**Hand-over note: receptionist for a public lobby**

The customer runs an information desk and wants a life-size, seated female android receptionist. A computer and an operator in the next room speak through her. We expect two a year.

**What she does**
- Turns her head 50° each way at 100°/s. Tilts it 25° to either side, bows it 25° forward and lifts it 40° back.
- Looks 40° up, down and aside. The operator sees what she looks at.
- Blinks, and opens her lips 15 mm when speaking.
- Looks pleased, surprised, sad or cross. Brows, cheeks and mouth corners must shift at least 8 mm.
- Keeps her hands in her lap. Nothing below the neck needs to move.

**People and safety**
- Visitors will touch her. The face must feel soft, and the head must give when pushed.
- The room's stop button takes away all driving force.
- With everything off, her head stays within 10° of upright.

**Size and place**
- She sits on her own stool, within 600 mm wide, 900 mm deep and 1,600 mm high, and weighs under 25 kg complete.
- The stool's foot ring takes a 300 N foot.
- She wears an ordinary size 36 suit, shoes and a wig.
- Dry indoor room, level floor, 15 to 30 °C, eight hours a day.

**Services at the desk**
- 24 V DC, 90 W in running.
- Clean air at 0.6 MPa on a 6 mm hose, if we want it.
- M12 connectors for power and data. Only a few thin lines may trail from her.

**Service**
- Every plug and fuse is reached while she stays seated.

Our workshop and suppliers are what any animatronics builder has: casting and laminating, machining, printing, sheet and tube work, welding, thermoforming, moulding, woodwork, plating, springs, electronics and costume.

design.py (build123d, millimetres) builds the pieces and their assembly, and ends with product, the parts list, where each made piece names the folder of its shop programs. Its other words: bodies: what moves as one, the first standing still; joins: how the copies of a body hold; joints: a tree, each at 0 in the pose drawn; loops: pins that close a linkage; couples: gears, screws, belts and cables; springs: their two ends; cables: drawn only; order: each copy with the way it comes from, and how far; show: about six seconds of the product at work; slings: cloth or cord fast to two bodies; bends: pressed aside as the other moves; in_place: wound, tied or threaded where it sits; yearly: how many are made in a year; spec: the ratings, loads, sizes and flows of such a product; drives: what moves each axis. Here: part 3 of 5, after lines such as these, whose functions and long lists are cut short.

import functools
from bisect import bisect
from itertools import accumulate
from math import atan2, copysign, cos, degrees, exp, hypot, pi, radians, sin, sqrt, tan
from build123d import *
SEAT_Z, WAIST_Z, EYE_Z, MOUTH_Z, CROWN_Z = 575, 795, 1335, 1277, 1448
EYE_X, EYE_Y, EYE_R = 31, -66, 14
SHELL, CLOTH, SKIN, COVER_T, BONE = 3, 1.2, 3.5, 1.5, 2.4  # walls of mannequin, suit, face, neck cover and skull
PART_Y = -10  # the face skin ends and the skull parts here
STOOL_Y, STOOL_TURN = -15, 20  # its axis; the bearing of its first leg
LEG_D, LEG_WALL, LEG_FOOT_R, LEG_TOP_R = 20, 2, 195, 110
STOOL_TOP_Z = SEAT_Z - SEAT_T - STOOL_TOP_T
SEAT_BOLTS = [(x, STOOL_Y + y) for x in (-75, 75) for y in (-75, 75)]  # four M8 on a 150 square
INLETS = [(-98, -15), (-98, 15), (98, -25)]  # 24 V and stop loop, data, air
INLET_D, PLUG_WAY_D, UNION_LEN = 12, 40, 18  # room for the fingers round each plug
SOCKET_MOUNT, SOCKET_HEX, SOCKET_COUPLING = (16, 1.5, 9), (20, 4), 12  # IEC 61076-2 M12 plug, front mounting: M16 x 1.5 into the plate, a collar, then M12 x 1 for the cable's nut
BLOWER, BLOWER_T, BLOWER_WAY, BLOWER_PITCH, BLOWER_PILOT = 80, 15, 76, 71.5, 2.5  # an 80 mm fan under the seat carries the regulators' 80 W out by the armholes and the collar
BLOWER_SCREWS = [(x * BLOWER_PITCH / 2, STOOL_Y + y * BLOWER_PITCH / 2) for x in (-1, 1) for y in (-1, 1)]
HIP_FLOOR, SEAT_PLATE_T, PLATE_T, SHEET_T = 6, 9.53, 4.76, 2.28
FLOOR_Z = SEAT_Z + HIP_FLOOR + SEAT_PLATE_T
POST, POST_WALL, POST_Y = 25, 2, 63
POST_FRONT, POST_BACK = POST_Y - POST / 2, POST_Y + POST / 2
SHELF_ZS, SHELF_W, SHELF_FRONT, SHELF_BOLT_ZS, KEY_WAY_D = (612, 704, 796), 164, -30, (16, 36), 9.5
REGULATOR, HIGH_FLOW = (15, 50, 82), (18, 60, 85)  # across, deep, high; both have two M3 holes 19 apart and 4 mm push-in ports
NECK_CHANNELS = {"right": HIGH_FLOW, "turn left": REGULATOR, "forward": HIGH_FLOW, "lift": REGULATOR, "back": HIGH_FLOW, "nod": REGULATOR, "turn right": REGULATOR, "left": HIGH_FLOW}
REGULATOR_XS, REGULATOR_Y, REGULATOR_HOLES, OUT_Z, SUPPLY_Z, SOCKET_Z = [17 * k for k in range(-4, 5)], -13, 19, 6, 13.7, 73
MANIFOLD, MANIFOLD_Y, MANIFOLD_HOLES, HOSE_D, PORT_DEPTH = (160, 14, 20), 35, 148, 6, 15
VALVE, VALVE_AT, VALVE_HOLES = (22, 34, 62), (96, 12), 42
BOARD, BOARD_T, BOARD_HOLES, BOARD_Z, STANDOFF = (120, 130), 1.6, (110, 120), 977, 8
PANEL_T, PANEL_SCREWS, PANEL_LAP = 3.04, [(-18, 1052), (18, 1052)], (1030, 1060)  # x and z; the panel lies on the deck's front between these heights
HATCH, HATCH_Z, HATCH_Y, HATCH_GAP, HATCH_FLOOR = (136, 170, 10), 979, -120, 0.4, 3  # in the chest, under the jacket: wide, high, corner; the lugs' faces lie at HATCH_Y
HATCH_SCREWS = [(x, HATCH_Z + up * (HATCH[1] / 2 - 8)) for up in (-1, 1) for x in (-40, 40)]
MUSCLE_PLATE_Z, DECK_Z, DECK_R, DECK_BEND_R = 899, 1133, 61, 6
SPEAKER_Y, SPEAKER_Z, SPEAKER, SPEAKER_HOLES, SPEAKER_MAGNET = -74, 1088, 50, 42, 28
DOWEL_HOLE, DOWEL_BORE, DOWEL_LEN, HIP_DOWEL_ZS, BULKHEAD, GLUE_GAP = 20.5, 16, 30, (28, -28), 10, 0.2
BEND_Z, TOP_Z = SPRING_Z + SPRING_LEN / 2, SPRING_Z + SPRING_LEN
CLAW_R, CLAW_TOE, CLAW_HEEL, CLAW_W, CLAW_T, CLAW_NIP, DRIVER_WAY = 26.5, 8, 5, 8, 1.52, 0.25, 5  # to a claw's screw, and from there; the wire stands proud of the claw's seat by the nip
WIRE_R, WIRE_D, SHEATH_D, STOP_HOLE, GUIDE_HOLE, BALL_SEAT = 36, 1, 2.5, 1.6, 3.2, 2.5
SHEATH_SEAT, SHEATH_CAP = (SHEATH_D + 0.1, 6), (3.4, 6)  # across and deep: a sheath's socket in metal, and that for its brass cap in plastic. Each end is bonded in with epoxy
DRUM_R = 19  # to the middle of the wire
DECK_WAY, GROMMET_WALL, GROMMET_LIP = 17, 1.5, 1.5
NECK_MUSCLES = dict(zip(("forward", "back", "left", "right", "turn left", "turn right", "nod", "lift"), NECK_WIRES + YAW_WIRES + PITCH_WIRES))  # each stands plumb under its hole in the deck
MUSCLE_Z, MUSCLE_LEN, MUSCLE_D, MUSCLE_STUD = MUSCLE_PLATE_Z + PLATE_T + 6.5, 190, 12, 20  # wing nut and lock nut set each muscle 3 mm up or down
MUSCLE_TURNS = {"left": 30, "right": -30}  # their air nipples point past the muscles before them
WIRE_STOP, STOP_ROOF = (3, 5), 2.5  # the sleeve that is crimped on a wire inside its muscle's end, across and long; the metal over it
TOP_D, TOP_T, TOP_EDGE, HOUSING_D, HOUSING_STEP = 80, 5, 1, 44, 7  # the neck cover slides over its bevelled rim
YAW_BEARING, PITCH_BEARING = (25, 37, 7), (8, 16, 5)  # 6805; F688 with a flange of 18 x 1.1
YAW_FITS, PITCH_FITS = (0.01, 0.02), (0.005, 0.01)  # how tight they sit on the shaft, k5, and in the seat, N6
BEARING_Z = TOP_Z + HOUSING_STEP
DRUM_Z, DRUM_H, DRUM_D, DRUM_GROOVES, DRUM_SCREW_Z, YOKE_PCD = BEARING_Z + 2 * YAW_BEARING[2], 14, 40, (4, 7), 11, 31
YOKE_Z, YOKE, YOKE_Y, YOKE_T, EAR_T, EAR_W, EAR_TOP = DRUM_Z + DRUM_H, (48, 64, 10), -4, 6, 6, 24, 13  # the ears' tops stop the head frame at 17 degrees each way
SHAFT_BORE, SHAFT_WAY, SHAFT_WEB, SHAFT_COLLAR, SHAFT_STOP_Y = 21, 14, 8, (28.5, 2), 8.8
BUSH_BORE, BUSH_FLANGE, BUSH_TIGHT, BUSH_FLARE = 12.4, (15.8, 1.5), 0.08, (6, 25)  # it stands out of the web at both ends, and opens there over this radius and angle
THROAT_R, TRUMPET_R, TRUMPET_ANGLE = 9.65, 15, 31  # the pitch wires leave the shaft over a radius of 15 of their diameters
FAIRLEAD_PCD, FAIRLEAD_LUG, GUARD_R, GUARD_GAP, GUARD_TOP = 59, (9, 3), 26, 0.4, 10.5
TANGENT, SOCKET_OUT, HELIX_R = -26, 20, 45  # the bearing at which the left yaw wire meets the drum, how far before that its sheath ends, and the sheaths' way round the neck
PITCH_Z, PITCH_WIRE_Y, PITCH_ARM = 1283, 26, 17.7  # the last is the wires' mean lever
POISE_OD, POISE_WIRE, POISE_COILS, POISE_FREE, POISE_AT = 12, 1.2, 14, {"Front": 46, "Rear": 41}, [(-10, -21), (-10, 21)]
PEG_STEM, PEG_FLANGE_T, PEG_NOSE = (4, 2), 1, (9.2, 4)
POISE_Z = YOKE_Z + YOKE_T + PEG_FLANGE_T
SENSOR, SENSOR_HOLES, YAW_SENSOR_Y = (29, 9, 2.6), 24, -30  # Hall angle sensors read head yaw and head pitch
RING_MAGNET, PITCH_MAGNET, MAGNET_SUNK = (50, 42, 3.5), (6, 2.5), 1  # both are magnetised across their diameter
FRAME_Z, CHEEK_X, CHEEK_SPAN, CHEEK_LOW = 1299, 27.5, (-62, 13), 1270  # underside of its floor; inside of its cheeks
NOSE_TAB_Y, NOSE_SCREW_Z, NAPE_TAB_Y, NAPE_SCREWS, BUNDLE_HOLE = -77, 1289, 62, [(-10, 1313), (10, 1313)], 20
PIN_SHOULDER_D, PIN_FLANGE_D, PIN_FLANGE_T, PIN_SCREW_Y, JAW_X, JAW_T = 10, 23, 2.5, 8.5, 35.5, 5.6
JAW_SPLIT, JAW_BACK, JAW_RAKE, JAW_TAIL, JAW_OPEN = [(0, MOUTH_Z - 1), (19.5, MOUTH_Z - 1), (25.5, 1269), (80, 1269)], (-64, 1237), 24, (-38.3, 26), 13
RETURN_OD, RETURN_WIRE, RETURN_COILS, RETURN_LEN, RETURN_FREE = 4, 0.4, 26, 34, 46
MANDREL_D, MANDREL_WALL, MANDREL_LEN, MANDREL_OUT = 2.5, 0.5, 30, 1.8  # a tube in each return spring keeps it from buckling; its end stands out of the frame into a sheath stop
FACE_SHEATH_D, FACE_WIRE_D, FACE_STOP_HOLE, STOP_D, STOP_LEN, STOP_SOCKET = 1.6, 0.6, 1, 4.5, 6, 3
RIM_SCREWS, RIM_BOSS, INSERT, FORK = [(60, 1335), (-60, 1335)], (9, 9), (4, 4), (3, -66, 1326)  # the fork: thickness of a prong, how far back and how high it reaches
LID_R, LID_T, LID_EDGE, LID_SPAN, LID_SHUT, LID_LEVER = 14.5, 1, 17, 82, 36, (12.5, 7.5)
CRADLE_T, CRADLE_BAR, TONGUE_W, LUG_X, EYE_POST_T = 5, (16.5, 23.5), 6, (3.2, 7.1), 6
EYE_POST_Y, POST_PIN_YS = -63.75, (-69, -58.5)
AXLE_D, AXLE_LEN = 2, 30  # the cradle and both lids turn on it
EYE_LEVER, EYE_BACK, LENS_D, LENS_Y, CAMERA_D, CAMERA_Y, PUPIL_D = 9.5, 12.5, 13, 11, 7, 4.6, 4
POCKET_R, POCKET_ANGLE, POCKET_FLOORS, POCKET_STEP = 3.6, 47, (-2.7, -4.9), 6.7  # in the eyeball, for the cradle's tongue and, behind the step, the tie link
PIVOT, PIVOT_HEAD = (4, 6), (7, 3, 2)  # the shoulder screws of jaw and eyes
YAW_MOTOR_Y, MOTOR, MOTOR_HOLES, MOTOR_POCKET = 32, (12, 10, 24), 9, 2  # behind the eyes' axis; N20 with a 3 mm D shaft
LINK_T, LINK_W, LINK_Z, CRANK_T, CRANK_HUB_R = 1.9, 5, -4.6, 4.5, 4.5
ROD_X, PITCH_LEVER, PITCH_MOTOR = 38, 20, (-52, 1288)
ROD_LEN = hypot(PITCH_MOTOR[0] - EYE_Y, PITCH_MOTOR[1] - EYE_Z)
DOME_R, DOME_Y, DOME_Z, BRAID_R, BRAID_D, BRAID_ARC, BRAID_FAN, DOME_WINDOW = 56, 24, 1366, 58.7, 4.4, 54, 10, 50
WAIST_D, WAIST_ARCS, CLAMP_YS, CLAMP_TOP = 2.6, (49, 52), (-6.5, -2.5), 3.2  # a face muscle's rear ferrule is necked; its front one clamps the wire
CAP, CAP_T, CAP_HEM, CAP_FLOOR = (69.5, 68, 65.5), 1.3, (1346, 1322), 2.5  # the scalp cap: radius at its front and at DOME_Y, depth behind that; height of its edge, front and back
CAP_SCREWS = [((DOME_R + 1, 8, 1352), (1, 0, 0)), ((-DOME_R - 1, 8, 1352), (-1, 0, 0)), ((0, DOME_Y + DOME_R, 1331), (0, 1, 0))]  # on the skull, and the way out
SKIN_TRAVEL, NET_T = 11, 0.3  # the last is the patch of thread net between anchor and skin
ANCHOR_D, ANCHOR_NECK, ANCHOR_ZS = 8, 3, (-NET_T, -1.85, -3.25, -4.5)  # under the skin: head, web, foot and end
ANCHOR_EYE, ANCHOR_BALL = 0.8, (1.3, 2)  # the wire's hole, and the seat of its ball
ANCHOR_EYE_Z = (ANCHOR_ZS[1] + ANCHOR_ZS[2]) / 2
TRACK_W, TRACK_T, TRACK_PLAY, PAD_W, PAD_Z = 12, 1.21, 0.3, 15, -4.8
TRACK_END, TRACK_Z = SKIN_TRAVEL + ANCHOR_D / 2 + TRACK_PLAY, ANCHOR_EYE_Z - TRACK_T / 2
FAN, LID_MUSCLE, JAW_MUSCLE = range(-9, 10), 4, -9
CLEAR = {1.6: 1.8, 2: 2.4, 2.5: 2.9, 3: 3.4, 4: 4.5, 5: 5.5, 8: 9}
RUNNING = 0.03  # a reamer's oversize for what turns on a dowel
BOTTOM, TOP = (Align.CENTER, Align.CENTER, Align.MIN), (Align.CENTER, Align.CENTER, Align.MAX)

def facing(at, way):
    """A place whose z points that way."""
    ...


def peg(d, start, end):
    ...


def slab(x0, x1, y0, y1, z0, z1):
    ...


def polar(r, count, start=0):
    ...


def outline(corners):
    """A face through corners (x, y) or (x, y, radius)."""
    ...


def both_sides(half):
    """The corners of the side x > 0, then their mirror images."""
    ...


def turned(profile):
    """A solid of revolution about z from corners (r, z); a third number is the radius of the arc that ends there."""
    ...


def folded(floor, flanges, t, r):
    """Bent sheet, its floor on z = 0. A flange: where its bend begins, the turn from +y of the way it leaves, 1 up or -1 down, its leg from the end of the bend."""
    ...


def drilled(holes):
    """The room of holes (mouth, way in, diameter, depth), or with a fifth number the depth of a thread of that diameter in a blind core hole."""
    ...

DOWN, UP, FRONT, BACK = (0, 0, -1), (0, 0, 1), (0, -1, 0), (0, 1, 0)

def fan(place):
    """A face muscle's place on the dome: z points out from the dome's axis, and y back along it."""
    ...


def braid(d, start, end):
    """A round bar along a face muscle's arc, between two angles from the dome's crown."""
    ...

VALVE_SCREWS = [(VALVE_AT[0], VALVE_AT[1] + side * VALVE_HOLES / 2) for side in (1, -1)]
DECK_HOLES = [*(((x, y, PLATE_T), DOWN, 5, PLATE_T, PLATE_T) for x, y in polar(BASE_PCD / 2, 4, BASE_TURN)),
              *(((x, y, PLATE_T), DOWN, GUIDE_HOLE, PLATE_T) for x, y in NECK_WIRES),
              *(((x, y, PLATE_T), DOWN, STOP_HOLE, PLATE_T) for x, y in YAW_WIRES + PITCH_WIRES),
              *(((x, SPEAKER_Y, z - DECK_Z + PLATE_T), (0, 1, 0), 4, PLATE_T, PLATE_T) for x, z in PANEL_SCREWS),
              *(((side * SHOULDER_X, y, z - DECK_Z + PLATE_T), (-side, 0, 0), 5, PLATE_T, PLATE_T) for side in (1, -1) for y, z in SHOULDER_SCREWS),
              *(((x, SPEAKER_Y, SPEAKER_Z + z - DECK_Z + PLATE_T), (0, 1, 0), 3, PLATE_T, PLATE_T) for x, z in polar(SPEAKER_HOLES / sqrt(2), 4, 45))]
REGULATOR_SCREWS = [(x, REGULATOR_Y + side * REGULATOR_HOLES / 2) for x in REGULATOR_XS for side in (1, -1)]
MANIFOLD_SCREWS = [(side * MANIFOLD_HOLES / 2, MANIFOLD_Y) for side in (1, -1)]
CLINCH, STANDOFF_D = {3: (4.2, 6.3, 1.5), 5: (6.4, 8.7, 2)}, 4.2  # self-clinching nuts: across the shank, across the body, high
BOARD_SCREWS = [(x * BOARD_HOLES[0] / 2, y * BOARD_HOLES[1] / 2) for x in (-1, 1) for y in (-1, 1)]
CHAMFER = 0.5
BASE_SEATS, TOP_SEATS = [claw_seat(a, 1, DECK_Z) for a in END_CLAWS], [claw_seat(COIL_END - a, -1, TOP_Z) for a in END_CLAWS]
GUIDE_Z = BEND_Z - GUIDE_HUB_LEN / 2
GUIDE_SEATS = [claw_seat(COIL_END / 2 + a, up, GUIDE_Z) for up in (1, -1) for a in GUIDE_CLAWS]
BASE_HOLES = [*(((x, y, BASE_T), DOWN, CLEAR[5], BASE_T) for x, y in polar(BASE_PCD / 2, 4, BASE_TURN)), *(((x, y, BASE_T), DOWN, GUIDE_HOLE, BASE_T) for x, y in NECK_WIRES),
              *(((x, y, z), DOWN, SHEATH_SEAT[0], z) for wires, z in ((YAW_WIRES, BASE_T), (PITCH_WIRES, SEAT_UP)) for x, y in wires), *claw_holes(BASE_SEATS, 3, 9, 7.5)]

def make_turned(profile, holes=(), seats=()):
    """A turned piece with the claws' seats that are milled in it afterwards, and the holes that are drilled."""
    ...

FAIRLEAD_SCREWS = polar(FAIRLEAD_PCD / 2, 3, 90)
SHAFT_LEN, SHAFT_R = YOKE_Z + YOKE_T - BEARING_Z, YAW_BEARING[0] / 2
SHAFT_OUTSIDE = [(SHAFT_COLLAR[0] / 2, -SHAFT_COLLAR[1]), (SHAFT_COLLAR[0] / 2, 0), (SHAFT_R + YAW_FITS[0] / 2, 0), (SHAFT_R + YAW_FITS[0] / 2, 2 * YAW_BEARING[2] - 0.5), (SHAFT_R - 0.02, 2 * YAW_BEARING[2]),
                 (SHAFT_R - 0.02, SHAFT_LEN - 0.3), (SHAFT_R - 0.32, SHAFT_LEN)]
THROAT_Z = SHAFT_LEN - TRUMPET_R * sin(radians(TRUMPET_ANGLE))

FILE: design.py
SHAFT_MOUTH = [(THROAT_R + TRUMPET_R * (1 - cos(radians(TRUMPET_ANGLE))), SHAFT_LEN), (THROAT_R, THROAT_Z, TRUMPET_R), (SHAFT_WAY / 2, THROAT_Z)]
SHAFT_INSIDE = [(SHAFT_WAY / 2, THROAT_Z - SHAFT_WEB), (SHAFT_BORE / 2, THROAT_Z - SHAFT_WEB), (SHAFT_BORE / 2, CHAMFER - SHAFT_COLLAR[1]), (SHAFT_BORE / 2 + CHAMFER, -SHAFT_COLLAR[1])]
SHAFT_HOLES = [((0, side * SHAFT_STOP_Y, THROAT_Z - SHAFT_WEB), UP, *size) for size in ((STOP_HOLE, SHAFT_WEB), SHEATH_SEAT) for side in (1, -1)]


def make_yaw_shaft():
    """Tubes and leads rise through it. The sheaths of the pitch wires stand in sockets under its web, and the wires fan out over its trumpet mouth."""
    return make_turned(SHAFT_OUTSIDE + SHAFT_MOUTH + SHAFT_INSIDE, SHAFT_HOLES)


BUSH_R, BUSH_ENDS = (SHAFT_WAY + BUSH_TIGHT) / 2, (-SHAFT_WEB - BUSH_FLANGE[1], BUSH_FLANGE[1])
BUSH_MOUTH, BUSH_RISE = BUSH_BORE / 2 + BUSH_FLARE[0] * (1 - cos(radians(BUSH_FLARE[1]))), BUSH_FLARE[0] * sin(radians(BUSH_FLARE[1]))
BUSH_OUTSIDE = [(BUSH_R - 0.1, BUSH_ENDS[0]), (BUSH_R, BUSH_ENDS[0] + 1), (BUSH_R, 0), (BUSH_FLANGE[0] / 2, 0), (BUSH_FLANGE[0] / 2, BUSH_ENDS[1])]
BUSH_INSIDE = [(BUSH_MOUTH, BUSH_ENDS[1]), (BUSH_BORE / 2, BUSH_ENDS[1] - BUSH_RISE, BUSH_FLARE[0]), (BUSH_BORE / 2, BUSH_ENDS[0] + BUSH_RISE), (BUSH_MOUTH, BUSH_ENDS[0], BUSH_FLARE[0])]


def make_shaft_bush():
    """Pressed into the yaw shaft's web, it opens like a bell at both ends: tubes and leads slide on it and meet no edge."""
    return make_turned(BUSH_OUTSIDE + BUSH_INSIDE)


GROOVE_W, GROOVE_R = 1.5, DRUM_R - WIRE_D / 2
YOKE_SCREWS = polar(YOKE_PCD / 2, 4, 45)
DRUM_OUTSIDE = [(SHAFT_COLLAR[0] / 2, 0), (SHAFT_COLLAR[0] / 2, 1), (DRUM_D / 2, 1), (DRUM_D / 2, DRUM_H)]
DRUM_INSIDE = [(SHAFT_R, DRUM_H), (SHAFT_R, CHAMFER), (SHAFT_R + CHAMFER, 0)]
DRUM_HOLES = [*(((x, y, DRUM_H), DOWN, 3, 10, 8) for x, y in YOKE_SCREWS), *(((x, y, DRUM_SCREW_Z), (-x, -y, 0), 3, 8.5, 8.5) for x, y in ((DRUM_D / 2, 0), (0, -DRUM_D / 2))),
              ((0, DRUM_R - 1.5, DRUM_H), DOWN, STOP_HOLE + 1.4, DRUM_H - 1)]  # the last takes the nipples of both wires


def make_yaw_drum():
    grooves = [(r, z + w) for z in DRUM_GROOVES for r, w in ((DRUM_D / 2, -GROOVE_W / 2), (GROOVE_R, -GROOVE_W / 2), (GROOVE_R, GROOVE_W / 2), (DRUM_D / 2, GROOVE_W / 2))]
    return make_turned(DRUM_OUTSIDE[:-1] + grooves + DRUM_OUTSIDE[-1:] + DRUM_INSIDE, DRUM_HOLES)


def on_tangent(side, before, out=0):
    """So far before a yaw wire meets the drum, and so far outside its line."""
    a = radians(TANGENT)
    return side * ((DRUM_R + out) * cos(a) - before * sin(a)), (DRUM_R + out) * sin(a) + before * cos(a)


def make_fairlead():
    """The yaw sheaths end in its two ears, from which the wires run straight onto the drum. Its ring shuts the drum's grooves, so that a slack wire stays in, and carries the yaw magnet."""
    foot = TOP_Z + TOP_T
    with BuildPart() as lead:
        with BuildSketch():
            Circle(GUARD_R)
            for side in (1, -1):
                add(outline([(0, 0), on_tangent(side, 0, 4), on_tangent(side, SOCKET_OUT, 4), on_tangent(side, SOCKET_OUT, -4.5), on_tangent(side, SOCKET_OUT - 6, -DRUM_R + 3)]))
        extrude(amount=DRUM_Z + GUARD_TOP - foot)
        with BuildSketch():
            with PolarLocations(FAIRLEAD_PCD / 2 - 2, 3, 90):
                SlotCenterToCenter(4, FAIRLEAD_LUG[0])
        extrude(amount=FAIRLEAD_LUG[1])
        add(drilled([((0, 0, DRUM_Z + GUARD_TOP - foot), DOWN, RING_MAGNET[0] + GLUE_GAP, MAGNET_SUNK)]), mode=Mode.SUBTRACT)
        step, slim = DRUM_Z - foot + 0.3, DRUM_D / 2 + GUARD_GAP
        add(turned([(0, 0), (HOUSING_D / 2 + 0.2, 0), (HOUSING_D / 2 + 0.2, step), (slim, step + 1.8), (slim, 40), (0, 40)]), mode=Mode.SUBTRACT)
        for side, groove in zip((1, -1), DRUM_GROOVES):
            at = lambda before: (*on_tangent(side, before), DRUM_Z + groove - foot)
            add([peg(2, at(0), at(SOCKET_OUT)), peg(SHEATH_CAP[0], at(SOCKET_OUT - SHEATH_CAP[1]), at(SOCKET_OUT + 1))], mode=Mode.SUBTRACT)
            mouth = outline([on_tangent(side, before, out) for before, out in ((0, 0), (11.5, 0), (11.5, -4), (0, -4))])
            extrude(Pos(0, 0, at(0)[2]) * mouth, 1.2, both=True, mode=Mode.SUBTRACT)  # the wire's way ends blunt in the ring
        add(drilled([((x, y, 0), UP, CLEAR[3], FAIRLEAD_LUG[1]) for x, y in FAIRLEAD_SCREWS]), mode=Mode.SUBTRACT)
    return lead.part


YOKE_H = PITCH_Z - YOKE_Z + EAR_TOP
# The yaw sensor hangs under the yoke's front, beside its ring; the pitch sensor lies across the left ear, before the pin's end.
SENSOR_SEATS = [Plane((0, YAW_SENSOR_Y, 0), (1, 0, 0), DOWN), Plane((YOKE[0] / 2 - EAR_T, 0, PITCH_Z - YOKE_Z), (0, 1, 1), (-1, 0, 0))]
YAW_TAPS, PITCH_TAPS = ([(tuple(seat.from_local_coords((side * SENSOR_HOLES / 2, 0, -t))), tuple(seat.z_dir), 2, t, t) for side in (1, -1)] for seat, t in zip(SENSOR_SEATS, (YOKE_T, EAR_T)))
YOKE_HOLES = [*YAW_TAPS, *PITCH_TAPS, *(((-x, y, z), (1, 0, 0), 4, EAR_T) for (x, y, z), *_ in PITCH_TAPS),  # the driver's way through the right ear
              *(((x, y, YOKE_T), DOWN, PEG_STEM[0], YOKE_T) for x, y in POISE_AT)]


def yoke_outline():
    with BuildSketch(mode=Mode.PRIVATE) as base:
        with Locations((0, YOKE_Y)):
            RectangleRounded(*YOKE)
    return base.sketch.face()


def make_yoke():
    with BuildPart() as yoke:
        with BuildSketch():
            add(yoke_outline())
            Circle(SHAFT_R, mode=Mode.SUBTRACT)
            with Locations(*YOKE_SCREWS):
                Circle(CLEAR[3] / 2, mode=Mode.SUBTRACT)
        extrude(amount=YOKE_T)
        with BuildSketch():
            with GridLocations(YOKE[0] - EAR_T, 1, 2, 1):
                Rectangle(EAR_T, EAR_W)
        extrude(amount=YOKE_H)
        with Locations(facing((0, 0, PITCH_Z - YOKE_Z), (1, 0, 0))):
            Cylinder((PITCH_BEARING[1] - PITCH_FITS[1]) / 2, YOKE[0], mode=Mode.SUBTRACT)
        add(drilled(YOKE_HOLES), mode=Mode.SUBTRACT)
    return yoke.part


POISE_LEN, STEM_R, PEG_TOP = FRAME_Z - PEG_FLANGE_T - POISE_Z, PEG_STEM[0] / 2 - 0.03, PEG_FLANGE_T + PEG_NOSE[1]
PEG_FOOT = [(STEM_R - 0.3, -PEG_STEM[1]), (STEM_R, 0.3 - PEG_STEM[1]), (STEM_R, 0), (POISE_OD / 2, 0)]
PEG_HEAD = [(POISE_OD / 2, PEG_FLANGE_T), (PEG_NOSE[0] / 2, PEG_FLANGE_T), (PEG_NOSE[0] / 2, PEG_TOP - 1.5), (PEG_NOSE[0] / 2 - 0.8, PEG_TOP)]


def make_spring_peg():
    """A pitch spring's end sits over its nose."""
    return make_turned([(0, -PEG_STEM[1]), *PEG_FOOT, *PEG_HEAD, (0, PEG_TOP)])


BEARING_FLANGE = (18, 1.1)
PIN_X = YOKE[0] / 2 + BEARING_FLANGE[1]  # the pin's shoulder bears on the inner ring here
PIN_FLANGE_Z, PIN_END = CHEEK_X + SHEET_T - PIN_X, JAW_X - 0.2 - PIN_X
JOURNAL_R = (PITCH_BEARING[0] + PITCH_FITS[0]) / 2  # F688
PIN_RECESS = PITCH_MAGNET[0] + 0.1
PIN_JOURNAL = [(JOURNAL_R - CHAMFER, -PITCH_BEARING[2]), (JOURNAL_R, CHAMFER - PITCH_BEARING[2]), (JOURNAL_R, 0), (PIN_SHOULDER_D / 2 - 0.02, 0),
               (PIN_SHOULDER_D / 2 - 0.02, PIN_FLANGE_Z), (PIN_FLANGE_D / 2, PIN_FLANGE_Z)]
PIN_BOSS = [(PIN_FLANGE_D / 2, PIN_FLANGE_Z + PIN_FLANGE_T), (4, PIN_FLANGE_Z + PIN_FLANGE_T), (4, PIN_END)]
PIN_HOLES = [((0, 0, PIN_END), DOWN, 3, 9, 7), *(((0, side * PIN_SCREW_Y, PIN_FLANGE_Z + PIN_FLANGE_T), DOWN, CLEAR[2], PIN_FLANGE_T) for side in (1, -1))]


def make_pitch_pin():
    """The head nods on its inner end, which has a recess for the pitch magnet, and the jaw hangs on a screw in its outer end."""
    r, end = PIN_RECESS / 2, -PITCH_BEARING[2]
    return make_turned([(0, end + MAGNET_SUNK), (r, end + MAGNET_SUNK), (r, end), *PIN_JOURNAL, *PIN_BOSS, (0, PIN_END)], PIN_HOLES)


# ---------------------------------------------------------------- Head frame and eyes
LID_WIRES = [(side * LID_LEVER[0], EYE_Y - LID_LEVER[1]) for side in (1, -1)]
CHEEK_OUT = CHEEK_X + SHEET_T
SKULL_NUT_HOLES = [((0, NOSE_TAB_Y, NOSE_SCREW_Z - FRAME_Z), (0, 1, 0), CLINCH[3][0], SHEET_T), *(((x, NAPE_TAB_Y, z - FRAME_Z), (0, -1, 0), CLINCH[3][0], SHEET_T) for x, z in NAPE_SCREWS)]
FRAME_HOLES = [*(((side * CHEEK_OUT, 0, PITCH_Z - FRAME_Z), (-side, 0, 0), PIN_SHOULDER_D, SHEET_T) for side in (1, -1)),
               *(((side * CHEEK_OUT, y, PITCH_Z - FRAME_Z), (-side, 0, 0), 2, SHEET_T, SHEET_T) for side in (1, -1) for y in (PIN_SCREW_Y, -PIN_SCREW_Y)),
               *(((CHEEK_OUT, PITCH_MOTOR[0] + y, PITCH_MOTOR[1] - FRAME_Z), (-1, 0, 0), d, SHEET_T) for y, d in ((0, 4.1), (MOTOR_HOLES / 2, CLEAR[1.6]), (-MOTOR_HOLES / 2, CLEAR[1.6]))),
               *SKULL_NUT_HOLES,
               ((0, EYE_POST_Y, SHEET_T), DOWN, CLEAR[3], SHEET_T), *(((0, y, SHEET_T), DOWN, 2 + RUNNING, SHEET_T) for y in POST_PIN_YS),
               *(((x, y, SHEET_T), DOWN, MANDREL_D + 0.1, SHEET_T) for x, y in [*LID_WIRES, JAW_TAIL]),
               *(((x, y, SHEET_T), DOWN, PEG_STEM[0], SHEET_T) for x, y in POISE_AT),
               *(((0, y, SHEET_T), DOWN, BALL_SEAT, SHEET_T) for y in (PITCH_WIRE_Y, -PITCH_WIRE_Y))]


def frame_blank():
    bend, (y0, y1) = 2 * SHEET_T, CHEEK_SPAN
    edge, nose, nape, root = CHEEK_OUT - bend, NOSE_TAB_Y + bend, NAPE_TAB_Y - bend, FRAME_Z - SHEET_T
    with BuildSketch(mode=Mode.PRIVATE) as floor:
        add(outline(both_sides([(6, nose), (6, nose + 2), (8.5, nose + 2), (8.5, NOSE_TAB_Y - 1, 1), (17, NOSE_TAB_Y - 1, 3), (edge, y0 - 3), (edge, y1 + 3.5), (43, y1 + 3.5, 3), (43, JAW_TAIL[1] + 5, 5), (18, nape - 4), (18, nape)])))
        Circle(BUNDLE_HOLE / 2, mode=Mode.SUBTRACT)
        with Locations((0, -41)):
            RectangleRounded(38, 18, 4, mode=Mode.SUBTRACT)  # the yaw crank and the tie link dip through here
        with Locations((0, 42)):
            RectangleRounded(26, 16, 6, mode=Mode.SUBTRACT)
    cheek = lambda side: outline([(-side * y, *rest) for y, *rest in ((y0, 0), (y1, 0), (y1, root - CHEEK_LOW, 6), (-y1, root - CHEEK_LOW, 6), (-24, 17, 6), (y0, 17, 4))])
    tab = lambda half, length: outline([(-half, 0), (half, 0), (half, length, 3), (-half, length, 3)])
    return floor.sketch.face(), [((0, nose), 180, -1, tab(6, root - NOSE_SCREW_Z + 5)), ((edge, 0), -90, -1, cheek(1)), ((-edge, 0), 90, -1, cheek(-1)), ((0, nape), 0, 1, tab(18, 16))], SHEET_T, SHEET_T


def make_head_frame():
    with BuildPart() as frame:
        add(folded(*frame_blank()))
        add(drilled(FRAME_HOLES), mode=Mode.SUBTRACT)
    return frame.part


POST_DROP = FRAME_Z + SHEET_T - EYE_Z
EYE_POST_HOLES = [((EYE_POST_Y - EYE_Y, POST_DROP, EYE_POST_T / 2), BACK, 3, 9, 7), *(((y - EYE_Y, POST_DROP, EYE_POST_T / 2), BACK, 2, 4) for y in POST_PIN_YS),
                  ((-5, 0, EYE_POST_T / 2), (1, 0, 0), 2, 4.5, 4.5)]  # the last takes the set screw that holds the axle


def eye_post_outline():
    """x runs back from the eyes' axis, and y up."""
    return outline([(-5, POST_DROP), (9.5, POST_DROP), (9.5, POST_DROP + 10, 6), (4.5, POST_DROP + 18, 6), (4.5, 4.5, 4), (-5, 4.5, 4)])


def make_eye_post():
    with BuildPart() as post:
        extrude(eye_post_outline(), EYE_POST_T)
        Hole((AXLE_D + RUNNING) / 2)
        add(drilled(EYE_POST_HOLES), mode=Mode.SUBTRACT)
    return post.part


CRADLE_HOLES = [((ROD_X, PITCH_LEVER, 0), (-1, 0, 0), 2, 7),
                *(((side * x, 0, 0), (-side, 0, 0), AXLE_D + RUNNING, depth) for side in (1, -1) for x, depth in ((EYE_X + TONGUE_W / 2, TONGUE_W), (LUG_X[1], LUG_X[1] - LUG_X[0])))]
CRADLE_TAPS = [(EYE_X, 0, 3), (-EYE_X, 0, 3)]
CRADLE_BORES = [(0, YAW_MOTOR_Y, 4.1), (MOTOR_HOLES / 2, YAW_MOTOR_Y, CLEAR[1.6]), (-MOTOR_HOLES / 2, YAW_MOTOR_Y, CLEAR[1.6])]


def cradle_outline():
    """The eyes' axis is x; two tongues reach forward into the balls, and two lugs to the post."""
    (near, far), a, b, end = CRADLE_BAR, EYE_X - TONGUE_W / 2, EYE_X + TONGUE_W / 2, YAW_MOTOR_Y + 7.5
    return outline(both_sides([(LUG_X[0], near, 1.7), (LUG_X[0], -3.5, 1), (LUG_X[1], -3.5, 1), (LUG_X[1], near, 1.7), (a, near, 1.7), (a, -3, 2.9), (b, -3, 2.9), (b, near, 1.7), (ROD_X, near, 0.5),
                               (ROD_X, far, 0.5), (9, far, 4), (9, end, 3)]))


def motor_pocket():
    with BuildSketch(mode=Mode.PRIVATE) as pocket:
        with Locations((0, YAW_MOTOR_Y)):
            RectangleRounded(MOTOR[0] + 3.4, MOTOR[1] + 0.2, 1.7)
    return pocket.sketch.face()

def make_eye_cradle():
    with BuildPart() as cradle:
        extrude(cradle_outline(), CRADLE_T / 2, both=True)
        extrude(Pos(0, 0, CRADLE_T / 2) * motor_pocket(), MOTOR_POCKET, DOWN, mode=Mode.SUBTRACT)
        add(drilled([((x, y, CRADLE_T / 2), DOWN, d, CRADLE_T) for x, y, d in CRADLE_TAPS + CRADLE_BORES] + CRADLE_HOLES), mode=Mode.SUBTRACT)
    return cradle.part


CRANK_HOLES = [((0, -CRANK_HUB_R, CRANK_T / 2), (0, 1, 0), 2, CRANK_HUB_R - 1.1, CRANK_HUB_R - 1.1)]


def crank_outline(lever):
    with BuildSketch(mode=Mode.PRIVATE) as crank:
        Circle(CRANK_HUB_R)
        with Locations((0, lever)):
            Circle(2.8)
        lean = (CRANK_HUB_R - 2.8) / lever
        Polygon(*both_sides([(CRANK_HUB_R * sqrt(1 - lean ** 2), CRANK_HUB_R * lean), (2.8 * sqrt(1 - lean ** 2), lever + 2.8 * lean)]), align=None)
    return crank.sketch.face()


def make_crank(lever):
    """A set screw bears on the flat of the motor's shaft."""
    with BuildPart() as crank:
        extrude(crank_outline(lever), CRANK_T, UP)
        add(drilled([((0, 0, CRANK_T), DOWN, 3 + RUNNING, CRANK_T), ((0, lever, CRANK_T), DOWN, 2, CRANK_T), *CRANK_HOLES]), mode=Mode.SUBTRACT)
    return crank.part


TIE_PINS = [(EYE_X, EYE_LEVER), (-EYE_X, EYE_LEVER), (0, YAW_MOTOR_Y + EYE_LEVER)]
TIE_HOLES = [((x, y, LINK_T), DOWN, 2 + RUNNING, LINK_T) for x, y in TIE_PINS]
ROD_HOLES = [((0, y, LINK_T), DOWN, 2 + RUNNING, LINK_T) for y in (0, ROD_LEN)]


def tie_outline():
    """Three equal cranks, the motor's and those of the two eyes, carry it round without turning. Its shoulders slope in to pass the pitch rod when she looks down and aside."""
    w, y = LINK_W / 2, YAW_MOTOR_Y + EYE_LEVER
    return outline(both_sides([(15, y - w, 3), (21, 21, 3), (EYE_X - w, 12.5, 3), (EYE_X - w, EYE_LEVER - w, 2.4), (EYE_X + w, EYE_LEVER - w, 2.4), (EYE_X + w, 13, 4), (25.5, 23, 3), (18.5, y + w, 5)]))


def rod_outline():
    with BuildSketch(mode=Mode.PRIVATE) as rod:
        with Locations((0, ROD_LEN / 2)):
            SlotCenterToCenter(ROD_LEN, LINK_W, 90)
    return rod.sketch.face()


def make_link(shape, holes):
    with BuildPart() as link:
        extrude(shape, LINK_T, UP)
        add(drilled(holes), mode=Mode.SUBTRACT)
    return link.part


# The eyeball looks along its z, and its y is up.
LENS_RIM = sqrt(EYE_R ** 2 - LENS_D ** 2 / 4)
EYE_FRONT = [(EYE_R, 0), (LENS_D / 2, LENS_RIM, EYE_R)]
EYE_REAR = [(sqrt(EYE_R ** 2 - EYE_BACK ** 2), -EYE_BACK), (EYE_R, 0, EYE_R)]
EYE_INSIDE = [(LENS_D / 2, LENS_Y), (CAMERA_D / 2 + 0.05, LENS_Y), (CAMERA_D / 2 + 0.05, CAMERA_Y), (0, CAMERA_Y)]
PIVOT_SEAT = -CRADLE_T / 2 - PIVOT[1] + 0.05
EYE_HOLES = [((0, CRADLE_T / 2 + 0.2, CAMERA_Y), DOWN, 1.5, 2), ((0, POCKET_FLOORS[0], 0), FRONT, PIVOT[0] + RUNNING, 7), ((0, POCKET_FLOORS[1], -EYE_LEVER), FRONT, 2, 6)]  # the camera's lead, the pivot, the link's pin
PIVOT_BORE = PIVOT_HEAD[0] + 0.4


def eye_pocket(height):
    """A wedge that opens to the back; it stays behind skin and lid through the whole gaze."""
    a = radians(POCKET_ANGLE)
    apex, far = POCKET_R / sin(a), EYE_R + 4
    return Plane((0, height, 0), (1, 0, 0), BACK) * outline([(0, -apex, POCKET_R), ((apex + far) * tan(a), far), (-(apex + far) * tan(a), far)])


def make_eyeball():
    """It slips up over the cradle's tongue, and hangs on a shoulder screw. Its front and sides are whole."""
    with BuildPart() as ball:
        add(turned([(0, -EYE_BACK), EYE_REAR[0], EYE_FRONT[1], *EYE_INSIDE]))
        extrude(eye_pocket(POCKET_FLOORS[0]), 2 * EYE_R, BACK, mode=Mode.SUBTRACT)
        add(Solid.extrude(eye_pocket(POCKET_FLOORS[1]), (0, 3, 0)) & slab(-30, 30, -30, 30, -POCKET_STEP, -30), mode=Mode.SUBTRACT)
        add(drilled([*EYE_HOLES, ((0, PIVOT_SEAT, 0), FRONT, PIVOT_BORE, EYE_R)]), mode=Mode.SUBTRACT)
    return ball.part


LENS_R = LENS_D / 2 - 0.03
LENS_OUTSIDE = [(LENS_R, LENS_Y), (LENS_R, sqrt(EYE_R ** 2 - LENS_R ** 2)), (0, EYE_R, EYE_R)]


def make_lens():
    """The right eye's iris and pupil."""
    return make_turned([(0, LENS_Y), *LENS_OUTSIDE])


IRIS_BORE = PUPIL_D + 0.1
IRIS_OUTSIDE = [*LENS_OUTSIDE[:2], (IRIS_BORE / 2, sqrt(EYE_R ** 2 - IRIS_BORE ** 2 / 4), EYE_R)]


def make_iris():
    """The left eye's: the camera's nose stands in its bore as the pupil, and looks through nothing but air."""
    return make_turned([(IRIS_BORE / 2, LENS_Y), *IRIS_OUTSIDE])


STOP_RECESS, STOP_BORE = (MANDREL_D + 0.1, MANDREL_OUT + 0.2), FACE_SHEATH_D + 0.1
STOP_INSIDE = [(STOP_BORE / 2, STOP_LEN), (STOP_BORE / 2, STOP_LEN - STOP_SOCKET), (FACE_STOP_HOLE / 2, STOP_LEN - STOP_SOCKET), (FACE_STOP_HOLE / 2, STOP_RECESS[1]), (STOP_RECESS[0] / 2, STOP_RECESS[1]), (STOP_RECESS[0] / 2, 0)]
STOP_OUTSIDE = [(STOP_D / 2, 0), (STOP_D / 2, STOP_LEN - 0.3), (STOP_D / 2 - 0.3, STOP_LEN)]


def make_sheath_stop():
    """It caps the end of a spring's guide and bears on the head frame; the sheath of a lid or the jaw stands in its socket."""
    return make_turned(STOP_OUTSIDE + STOP_INSIDE)


LID_SEAT = FRAME_Z + SHEET_T + RETURN_LEN - EYE_Z


def make_eyelid(side):
    """A shell over the ball, on a hub that turns on the eyes' axle. The wire pulls its lever down; the spring under it opens it again, until the empty muscle is at its length."""
    hub_x, lever_x = side * (LUG_X[1] + 0.3 - EYE_X), side * (LID_LEVER[0] - EYE_X)
    with BuildPart() as lid:
        with BuildSketch(mode=Mode.PRIVATE) as section:
            Circle(LID_R + LID_T)
            Circle(LID_R, mode=Mode.SUBTRACT)
            with Locations((-side * 2, -LID_R)):
                Rectangle(2 * LID_R + 1, 2 * LID_R - 5, mode=Mode.INTERSECT)
        add(Solid.revolve(section.sketch.face(), LID_SPAN, Axis((0, 0, 0), (-1, 0, 0))).rotate(Axis.X, -LID_EDGE))
        add(peg(6.6, (hub_x, 0, 0), (-side * LID_R - side * 0.05, 0, 0)))
        add(slab(lever_x - 2.6, lever_x + 2.6, -LID_LEVER[1] - 2.4, -1, LID_SEAT, LID_SEAT + 2.4))
        add([peg(AXLE_D + 0.25, (hub_x, 0, 0), (-side * (LID_R - 1), 0, 0)), peg(1.5, (lever_x, -LID_LEVER[1], -2), (lever_x, -LID_LEVER[1], 5))], mode=Mode.SUBTRACT)
    return lid.part


ANCHOR_HOLES = [((-ANCHOR_D / 2, 0, ANCHOR_EYE_Z), (1, 0, 0), *size) for size in ((ANCHOR_EYE, ANCHOR_D), ANCHOR_BALL)]


def make_skin_anchor():
    """A greased shoe in one piece, whose two sawn slots set its play on the track. Its head carries the net. The wire passes its web and ends in a ball, so it pulls in the track's own plane."""
    top, upper, lower, end = ANCHOR_ZS
    with BuildPart() as anchor:
        add(peg(ANCHOR_D, (0, 0, end), (0, 0, top)))
        with Locations((0, 0, ANCHOR_EYE_Z)), GridLocations(1, ANCHOR_NECK + ANCHOR_D, 1, 2):
            Box(ANCHOR_D, ANCHOR_D, upper - lower, mode=Mode.SUBTRACT)
        add(drilled(ANCHOR_HOLES), mode=Mode.SUBTRACT)
    return anchor.part


def track_outline(wide, end):
    """Round about the anchor at rest, and square at the lug."""
    r = wide / 2
    return Face(Wire([*Wire.make_polygon([(0, -r, 0), (end, -r, 0), (end, r, 0), (0, r, 0)], close=False).edges(), Edge.make_three_point_arc((0, r, 0), (-r, 0, 0), (0, -r, 0))]))


def make_anchor_track():
    """A fork of bright sheet. With its anchor slid in, it is laid on the ledge of a pocket and bonded along its outer edge, 2 mm clear of where the anchor runs."""
    with BuildPart() as track:
        with BuildSketch():
            add(track_outline(TRACK_W, TRACK_END))
            with Locations((SKIN_TRAVEL, 0)):
                RectangleRounded(2 * TRACK_END, ANCHOR_NECK + TRACK_PLAY, 0.6, mode=Mode.SUBTRACT)
        extrude(amount=TRACK_T)
    return track.part


# ---------------------------------------------------------------- Bought units
@functools.cache
def make_anchor_net():
    """Stitched all round to the skin's mesh before the gel is poured, and kept bare; the anchor is bonded to it, so the pull goes into the mesh and not into the gel."""
    with BuildPart() as net:
        Cylinder(ANCHOR_D / 2, NET_T, align=TOP)
    return net.part


def make_angle_sensor():
    """Potted, with its chip in the middle."""
    with BuildPart() as sensor:
        with BuildSketch():
            SlotOverall(*SENSOR[:2])
            with GridLocations(SENSOR_HOLES, 1, 2, 1):
                Circle(CLEAR[2] / 2, mode=Mode.SUBTRACT)
        extrude(amount=SENSOR[2])
    return sensor.part


def make_neck_muscle():
    """Silicone tube in braid, as it is rigged, with its lower ferrule, M4 stud and air nipple."""
    top = MUSCLE_LEN - 41
    with BuildPart() as muscle:
        add(turned([(0, -MUSCLE_STUD), (2, -MUSCLE_STUD), (2, 0), (4.5, 0), (4.5, 18), (MUSCLE_D / 2, 30, 75), (MUSCLE_D / 2, top - 12), (4.7, top, 90), (3.4, top), (3.4, top - 49), (0, top - 49)]))
        add(peg(5, (0, 0, 9), (0, -10, 9)))
    return muscle.part


def make_neck_muscle_end():
    """The wire enters its top, and its crimped stop lies in the window: nothing stands between this end and the deck, which it clears by 5 mm at the most that it rises."""
    with BuildPart() as end:
        add(turned([(r, MUSCLE_LEN - down) for r, down in ((0, 67), (3.3, 67), (3.3, 20), (4.5, 20), (4.5, CHAMFER), (4.5 - CHAMFER, 0), (0, 0))]))
        with Locations((0, 0, MUSCLE_LEN - STOP_ROOF)):
            Box(WIRE_STOP[0] + 0.4, 10, WIRE_STOP[1] + 1, align=TOP, mode=Mode.SUBTRACT)
            Cylinder(WIRE_D / 2 + 0.15, STOP_ROOF, align=BOTTOM, mode=Mode.SUBTRACT)
    return end.part


def make_face_muscle():
    """It lies on the dome, its air nipple toward the back of the head."""
    with BuildPart() as muscle:
        add([peg(BRAID_D, (0, 9, BRAID_R), (0, DOME_Y, BRAID_R)), braid(BRAID_D, 0, WAIST_ARCS[0]), braid(WAIST_D, *WAIST_ARCS), braid(BRAID_D, WAIST_ARCS[1], BRAID_ARC), braid(2, BRAID_ARC - 1, BRAID_ARC + 3)])
        add(peg(3.1, (0, 8, BRAID_R), (0, DOME_Y - 1, BRAID_R)), mode=Mode.SUBTRACT)
    return muscle.part


CLAMP_Y = sum(CLAMP_YS) / 2


def make_face_muscle_end():
    """A set screw, which is reached under the wig, clamps the wire: there its length is set, and there it is let go. Its tail leaves at the side"""
    with BuildPart() as end:
        add([slab(-BRAID_D / 2, BRAID_D / 2, *CLAMP_YS, BRAID_R - BRAID_D / 2, BRAID_R + CLAMP_TOP), peg(3, (0, CLAMP_YS[1] - 0.2, BRAID_R), (0, 11, BRAID_R))])
        add(drilled([((0, CLAMP_YS[0], BRAID_R), BACK, FACE_STOP_HOLE, 3.5), ((0, CLAMP_Y, BRAID_R + CLAMP_TOP), DOWN, 2, CLAMP_TOP + FACE_WIRE_D)]), mode=Mode.SUBTRACT)
    return end.part


def make_regulator(size):
    """Its origin lies between its screws; the backs of both sizes stand in line."""
    w, d, h = size
    with BuildPart() as unit:
        with Locations((0, (REGULATOR[1] - d) / 2)):
            Box(w, d, h, align=BOTTOM)
            add([slab(-w, w, side * (d / 2 - 7), side * d, h - 2, h + 1) for side in (1, -1)], mode=Mode.SUBTRACT)
            add([peg(8, (0, -d / 2, OUT_Z), (0, -d / 2 - 4, OUT_Z)), peg(8, (0, -d / 2, SOCKET_Z), (0, -d / 2 - 8, SOCKET_Z)), *(peg(8, (0, d / 2, z), (0, d / 2 + 4, z)) for z in (5, SUPPLY_Z))])
        add(drilled([((0, side * REGULATOR_HOLES / 2, 0), UP, 3, 3.5) for side in (1, -1)]), mode=Mode.SUBTRACT)
    return unit.part


def make_manifold():
    w, d, h = MANIFOLD
    with BuildPart() as unit:
        Box(w, d, h, align=BOTTOM)
        add([*(peg(9, (x, -d / 2, SUPPLY_Z), (x, -d / 2 - 4, SUPPLY_Z)) for x in REGULATOR_XS), peg(11, (-w / 2 - 5, 0, SUPPLY_Z), (w / 2 + 5, 0, SUPPLY_Z))])
        add(drilled([((side * (w / 2 + 5), 0, SUPPLY_Z), (-side, 0, 0), HOSE_D, PORT_DEPTH) for side in (1, -1)]), mode=Mode.SUBTRACT)
        add(drilled([((x, 0, 0), UP, 3, 7) for x, _ in MANIFOLD_SCREWS]), mode=Mode.SUBTRACT)
    return unit.part


def make_blanking_plug():
    return make_turned([(0, 1 - PORT_DEPTH), (HOSE_D / 2, 1 - PORT_DEPTH), (HOSE_D / 2, 2), (4, 2), (4, 14), (0, 14)])


def make_blower():
    """It hangs under z = 0, its finger guard downward."""
    with BuildPart() as blower:
        with BuildSketch():
            RectangleRounded(BLOWER, BLOWER, 4)
            Circle(BLOWER_WAY / 2, mode=Mode.SUBTRACT)
            Circle(16)
            with GridLocations(BLOWER_PITCH, BLOWER_PITCH, 2, 2):
                Circle(2.15, mode=Mode.SUBTRACT)
        extrude(amount=-BLOWER_T)
        with BuildSketch(Plane.XY.offset(-BLOWER_T)):
            for r in (32, 24):
                Circle(r)
                Circle(r - 2, mode=Mode.SUBTRACT)
            for turn in (0, 90):
                Rectangle(BLOWER_WAY + 2, 3, turn)
        extrude(amount=2)
    return blower.part


def make_grommet(hole, t):
    """For a plate that lies from z = 0 to t."""
    r, lip = hole / 2, GROMMET_LIP
    return make_turned([(r + lip, -lip), (r + lip, 0), (r, 0), (r, t), (r + lip, t), (r + lip, t + lip), (r - GROMMET_WALL, t + lip), (r - GROMMET_WALL, -lip)])


def make_dump_valve():
    w, d, h = VALVE
    with BuildPart() as valve:
        Box(w, VALVE_HOLES + 10, 3, align=BOTTOM)
        Box(w, d - 4, 30, align=BOTTOM)
        add([peg(w, (0, 0, 30), (0, 0, h)), peg(11, (0, -d / 2 - 3, 22), (0, d / 2 + 3, 22)) & slab(-9, 9, -d / 2, d / 2, 0, h)])
        with GridLocations(1, VALVE_HOLES, 1, 2):
            Hole(CLEAR[4] / 2)
    return valve.part


def make_socket():
    """Its collar bears on z = 0, under the seat plate; the whole of its coupling thread stands free below."""
    with BuildPart() as socket:
        with BuildSketch():
            RegularPolygon(SOCKET_HEX[0] / 2, 6, major_radius=False)
        extrude(amount=-SOCKET_HEX[1])
        add([peg(SOCKET_MOUNT[0], (0, 0, 0), (0, 0, SOCKET_MOUNT[2])), peg(INLET_D, (0, 0, -SOCKET_HEX[1]), (0, 0, -SOCKET_HEX[1] - SOCKET_COUPLING))])
        add(drilled([((0, 0, -SOCKET_HEX[1] - SOCKET_COUPLING), UP, 8.3, 9)]), mode=Mode.SUBTRACT)  # its pins are left out
    return socket.part


def make_air_union():
    """Its collar lies on z = 0, and its thread goes down through the plate."""
    with BuildPart() as union:
        with BuildSketch():
            RegularPolygon(8.5, 6, major_radius=False)
        extrude(amount=4)
        add(peg(INLET_D, (0, 0, 14), (0, 0, -UNION_LEN)))
    return union.part


def make_speaker():
    with BuildPart() as speaker:
        with BuildSketch():
            RectangleRounded(SPEAKER, SPEAKER, 4)
            with PolarLocations(SPEAKER_HOLES / sqrt(2), 4, 45):
                Circle(CLEAR[3] / 2, mode=Mode.SUBTRACT)
        extrude(amount=8)
        Cylinder(SPEAKER_MAGNET / 2, 12, align=TOP)
        add(turned([(0, 3), (7, 2), (22, 8), (0, 8)]), mode=Mode.SUBTRACT)
    return speaker.part


def make_gearmotor():
    """N20 with its encoder: the face on z = 0."""
    w, d, h = MOTOR
    with BuildPart() as motor:
        Box(w, d, 9, align=TOP)
        add([peg(w, (0, 0, -9), (0, 0, -h)) & slab(-w, w, -d / 2, d / 2, 0, -h), slab(-w / 2, w / 2, -d / 2, d / 2, -h, -h - 1.2), peg(9, (0, 0, -h), (0, 0, -h - 5)), peg(4, (0, 0, 0), (0, 0, 0.7))])
        add(drilled([((0, 0, 0.7), DOWN, 3.06, 6.8), *(((side * MOTOR_HOLES / 2, 0, 0), DOWN, 1.6, 3) for side in (1, -1))]), mode=Mode.SUBTRACT)
    return motor.part


def make_gearmotor_shaft():
    with BuildPart() as shaft:
        add(peg(3, (0, 0, -6), (0, 0, 10)))
        add(slab(-2, 2, -1, -2, 2, 11), mode=Mode.SUBTRACT)
    return shaft.part


def make_bearing_ring(sizes, outer, flange=None):
    bore, d, w = sizes
    ring = (d - bore) * 0.158
    lip = [(d / 2, w - flange[1]), (flange[0] / 2, w - flange[1]), (flange[0] / 2, w)] if flange else [(d / 2, w)]
    inner = [(bore / 2, 0.3), (bore / 2 + 0.3, 0), (bore / 2 + ring, 0), (bore / 2 + ring, w), (bore / 2 + 0.3, w), (bore / 2, w - 0.3)]
    return make_turned([(bore / 2 + ring + 0.05, 0), (d / 2 - 0.3, 0), (d / 2, 0.3), *lip, (bore / 2 + ring + 0.05, w)] if outer else inner)


CAP_HEADS = {1.6: (3, 1.5), 2: (3.8, 1.5), 2.5: (4.5, 2), 3: (5.5, 2.5), 4: (7, 3), 5: (8.5, 4), 8: (13, 6)}  # ISO 4762: across the head, key


@functools.cache
def make_screw(d, length, head=None, shoulder=None):
    """Its head bears on z = 0. head: across, high and key, if it is no cap screw; shoulder: across and long."""
    across_head, high, key = head or (CAP_HEADS[d][0], d, CAP_HEADS[d][1])
    with BuildPart() as screw:
        Cylinder(d / 2, length, align=TOP)
        if high:
            Cylinder(across_head / 2, high, align=BOTTOM)
        if shoulder:
            Cylinder(shoulder[0] / 2, shoulder[1], align=TOP)
        with BuildSketch(Plane.XY.offset(high)):
            RegularPolygon(key / 2, 6, major_radius=False)
        extrude(amount=-(high or d) / 2, mode=Mode.SUBTRACT)
    return screw.part


@functools.cache
def make_nut(d, flats, high):
    with BuildPart() as nut:
        with BuildSketch():
            RegularPolygon(flats / 2, 6, major_radius=False)
            Circle(d / 2, mode=Mode.SUBTRACT)
        extrude(amount=high)
    return nut.part


def make_wing_nut():
    with BuildPart() as nut:
        Cone(4, 3.2, 5.2, align=BOTTOM)
        extrude(Plane.XZ * outline(both_sides([(3, 1.9), (7.8, 5.2), (10, 9.2), (6.8, 10.4), (3, 5.2)])), 0.8, both=True)
        Hole(2)
    return nut.part


def make_clinch_nut(d):
    shank, body, high = CLINCH[d]
    return make_turned([(d / 2, -0.9), (shank / 2, -0.9), (shank / 2, 0), (body / 2, 0), (body / 2, high), (d / 2, high)])


def make_insert():
    return make_turned([(1.5, -INSERT[1]), (INSERT[0] / 2, -INSERT[1]), (INSERT[0] / 2, 0), (1.5, 0)])


def make_headed_pin(length):
    return make_turned([(0, -length), (1, -length), (1, 0), (1.85, 0), (0, 1.4, 1.93)])


def make_camera():
    r = CAMERA_D / 2
    return make_turned([(0, CAMERA_Y), (r, CAMERA_Y), (r, LENS_Y - 0.5), (PUPIL_D / 2, LENS_Y - 0.5), (PUPIL_D / 2, EYE_R - 0.2), (0, EYE_R - 0.2)])


# ---------------------------------------------------------------- Where the pieces sit
SIDES = {1: "left", -1: "right"}
ON_STOOL = [Pos(0, STOOL_Y) * Rot(0, 0, STOOL_TURN + 90 * k) for k in range(4)]
PANEL_AT = Plane((0, SPEAKER_Y, BOARD_Z), (1, 0, 0), FRONT).location
BOARD_AT = PANEL_AT * Pos(0, 0, STANDOFF) * Rot(0, 0, 180)  # the regulators' plugs are at the bottom
CRADLE_AT, CRANK_Z = Pos(0, EYE_Y, EYE_Z), LINK_Z - 0.2 - CRANK_T
EYE_AT = {side: Plane((side * EYE_X, EYE_Y, EYE_Z), (1, 0, 0), FRONT).location for side in SIDES}
YAW_MOTOR_AT = CRADLE_AT * Plane((0, YAW_MOTOR_Y, CRADLE_T / 2 - MOTOR_POCKET), (-1, 0, 0), DOWN).location
YAW_CRANK_AT = CRADLE_AT * Pos(0, YAW_MOTOR_Y, CRANK_Z)
PITCH_MOTOR_AT = Plane((CHEEK_X, *PITCH_MOTOR), BACK, (1, 0, 0)).location
PITCH_CRANK_AT = Plane((ROD_X - 0.1 - CRANK_T, *PITCH_MOTOR), DOWN, (1, 0, 0)).location
ROD_ENDS = [(PITCH_MOTOR[0] + PITCH_LEVER, PITCH_MOTOR[1]), (EYE_Y + PITCH_LEVER, EYE_Z)]
ROD_AT = Plane((ROD_X + 0.1, *ROD_ENDS[0]), (0, EYE_Z - PITCH_MOTOR[1], PITCH_MOTOR[0] - EYE_Y), (1, 0, 0)).location
PIN_AT = [Plane((side * PIN_X, 0, PITCH_Z), (0, 0, -side), (side, 0, 0)).location for side in SIDES]
GUIDE_AT = Pos(0, 0, GUIDE_Z)
CLAWS_AT = [Pos(0, 0, z) * seat for z, seats in ((DECK_Z, BASE_SEATS), (TOP_Z, TOP_SEATS), (GUIDE_Z, GUIDE_SEATS)) for seat in seats]
SENSOR_AT = [Pos(0, 0, YOKE_Z) * seat.location for seat in SENSOR_SEATS]
CHANNELS = [(x, z) for z in SHELF_ZS for x in REGULATOR_XS]
CHANNEL_SIZES = [REGULATOR] * len(FAN) + list(NECK_CHANNELS.values())
regulator_front = lambda channel: REGULATOR_Y + REGULATOR[1] / 2 - CHANNEL_SIZES[channel][1]


def over(holes, place, lift=0):
    """The places of screws whose heads lie so far before the mouths of these holes."""
    return [place * facing(Vector(at) - Vector(way).normalized() * lift, -Vector(way)) for at, way, *_ in holes]


AT = {
    "Stool foot": [p * Pos(LEG_FOOT_R, 0, 0) for p in ON_STOOL],
    "Seat bolt": [facing((x, y, STOOL_TOP_Z), DOWN) for x, y in SEAT_BOLTS],
    "Fan screw": [facing((x, y, STOOL_TOP_Z - BLOWER_T), DOWN) for x, y in BLOWER_SCREWS],
    "Inlet nut": [Pos(*INLETS[2], FLOOR_Z - SEAT_PLATE_T) * Rot(180, 0, 0)],
    "Valve screw": [Pos(x, y, FLOOR_Z + 3) for x, y in VALVE_SCREWS],
    "Panel screw": [facing((x, SPEAKER_Y - PANEL_T, z), FRONT) for x, z in PANEL_SCREWS],
    "Standoff": [BOARD_AT * Pos(x, y, -STANDOFF) for x, y in BOARD_SCREWS],
    "Board screw": [BOARD_AT * Pos(x, y, BOARD_T) for x, y in BOARD_SCREWS],
    "Clinch nut": [facing((0, POST_FRONT - SHEET_T, z + up), FRONT) for z in SHELF_ZS for up in SHELF_BOLT_ZS],
    "Shelf bolt": [facing((0, POST_FRONT + POST_WALL, z + up), BACK) for z in SHELF_ZS for up in SHELF_BOLT_ZS],
    **{name: [Pos(x, REGULATOR_Y, z) for (x, z), own in zip(CHANNELS, CHANNEL_SIZES) if own == size] for name, size in (("Regulator", REGULATOR), ("High-flow regulator", HIGH_FLOW))},
    "Regulator screw": [facing((x, y, z - SHEET_T), DOWN) for z in SHELF_ZS for x, y in REGULATOR_SCREWS],
    "Manifold screw": [facing((x, y, z - SHEET_T), DOWN) for z in SHELF_ZS for x, y in MANIFOLD_SCREWS],
    "Speaker screw": over(DECK_HOLES[-4:], Pos(0, 0, DECK_Z - PLATE_T), 8),
    "Neck muscle": [Pos(x, y, MUSCLE_Z) * Rot(0, 0, MUSCLE_TURNS.get(name, 0)) for name, (x, y) in NECK_MUSCLES.items()],
    "Wire stop": [Pos(x, y, MUSCLE_Z + MUSCLE_LEN - STOP_ROOF - WIRE_STOP[1]) for x, y in NECK_MUSCLES.values()],
    "Lock nut": [Pos(x, y, MUSCLE_PLATE_Z + PLATE_T) for x, y in NECK_MUSCLES.values()],
    "Wing nut": [Pos(x, y, MUSCLE_PLATE_Z) * Rot(180, 0, 90) for x, y in NECK_MUSCLES.values()],
    "Base screw": over(BASE_HOLES[:4], Pos(0, 0, DECK_Z)),
    "Spring claw": CLAWS_AT,
    "Cup screw": [p * Pos(0, 0, CLAW_T) for p in CLAWS_AT[:6]],
    "Guide screw": [p * Pos(0, 0, CLAW_T) for p in CLAWS_AT[9:]],
    "Guide nut": [p * Pos(0, 0, CLAW_T) * Rot(0, 0, 30) for p in CLAWS_AT[6:9]],
    "Fairlead screw": [Pos(x, y, TOP_Z + TOP_T + FAIRLEAD_LUG[1]) for x, y in FAIRLEAD_SCREWS],
    "Angle sensor": SENSOR_AT,
    "Sensor screw": [p * Pos(side * SENSOR_HOLES / 2, 0, SENSOR[2]) for p in SENSOR_AT for side in SIDES],
    "Spring peg": [facing((x, y, z), way) for z, way in ((YOKE_Z + YOKE_T, UP), (FRAME_Z, DOWN)) for x, y in POISE_AT],
    "Yaw bearing": [Pos(0, 0, BEARING_Z + k * YAW_BEARING[2]) for k in range(2)],
    "Drum screw": over(DRUM_HOLES[4:6], Pos(0, 0, DRUM_Z), SHAFT_R - 0.02 + 6 - DRUM_D / 2),
    "Yoke screw": [Pos(x, y, YOKE_Z + YOKE_T) for x, y in YOKE_SCREWS],
    "Pitch bearing": [p * Pos(0, 0, -PITCH_BEARING[2]) for p in PIN_AT],
    "Pin screw": [screw for p in PIN_AT for screw in over(PIN_HOLES[1:], p)],
    "Jaw screw": [p * Pos(0, 0, PIN_END + PIVOT[1]) for p in PIN_AT],
    "Eye post screw": [facing((0, EYE_POST_Y, FRAME_Z), DOWN)],
    "Post pin": [Pos(0, y, FRAME_Z - 0.2) for y in POST_PIN_YS],
    "Axle screw": [facing((0, EYE_Y - AXLE_D / 2 - 3, EYE_Z), FRONT)],
    "Eye screw": [facing((side * EYE_X, EYE_Y, EYE_Z - CRADLE_T / 2 - PIVOT[1]), DOWN) for side in SIDES],
    "Link pin": [CRADLE_AT * Pos(x, y, LINK_Z + LINK_T - 6) for x, y in TIE_PINS],
    "Rod pin": [facing((ROD_X + 0.2 + LINK_T, y, z), (1, 0, 0)) for y, z in ROD_ENDS],
    "Yaw motor screw": [YAW_MOTOR_AT * Pos(side * MOTOR_HOLES / 2, 0, CRADLE_T - MOTOR_POCKET) for side in SIDES],
    "Pitch motor screw": [PITCH_MOTOR_AT * Pos(side * MOTOR_HOLES / 2, 0, SHEET_T) for side in SIDES],
    "Crank screw": [screw for p in (YAW_CRANK_AT, PITCH_CRANK_AT) for screw in over(CRANK_HOLES, p, 4 - CRANK_HUB_R)],
    "Return spring": [Pos(x, y, FRAME_Z + SHEET_T) for x, y in LID_WIRES],
    "Spring guide": [Pos(x, y, FRAME_Z - MANDREL_OUT) for x, y in LID_WIRES],
    "Jaw guide": [facing((*JAW_TAIL, FRAME_Z + SHEET_T + MANDREL_OUT), DOWN)],
    "Sheath stop": [*(facing((x, y, FRAME_Z), DOWN) for x, y in LID_WIRES), Pos(*JAW_TAIL, FRAME_Z + SHEET_T)],
    "Rim insert": [facing((x, PART_Y, z), BACK) for x, z in RIM_SCREWS],
    "Rim screw": [facing((x, PART_Y + BONE, z), BACK) for x, z in RIM_SCREWS],
    "Wire screw": [fan(place) * Pos(0, CLAMP_Y, BRAID_R + 3) for place in FAN],
    "Cap insert": [facing(at, way) for at, way in CAP_SCREWS],
    "Cap screw": [facing(at, way) * Pos(0, 0, CAP_FLOOR) for at, way in CAP_SCREWS],
    "Hatch insert": [facing((x, HATCH_Y, z), FRONT) for x, z in HATCH_SCREWS],
    "Hatch screw": [facing((x, HATCH_Y - HATCH_FLOOR, z), FRONT) for x, z in HATCH_SCREWS],
    "Skull nut": [Pos(0, 0, FRAME_Z) * facing(Vector(at) + Vector(way) * SHEET_T, way) for at, way, *_ in SKULL_NUT_HOLES],
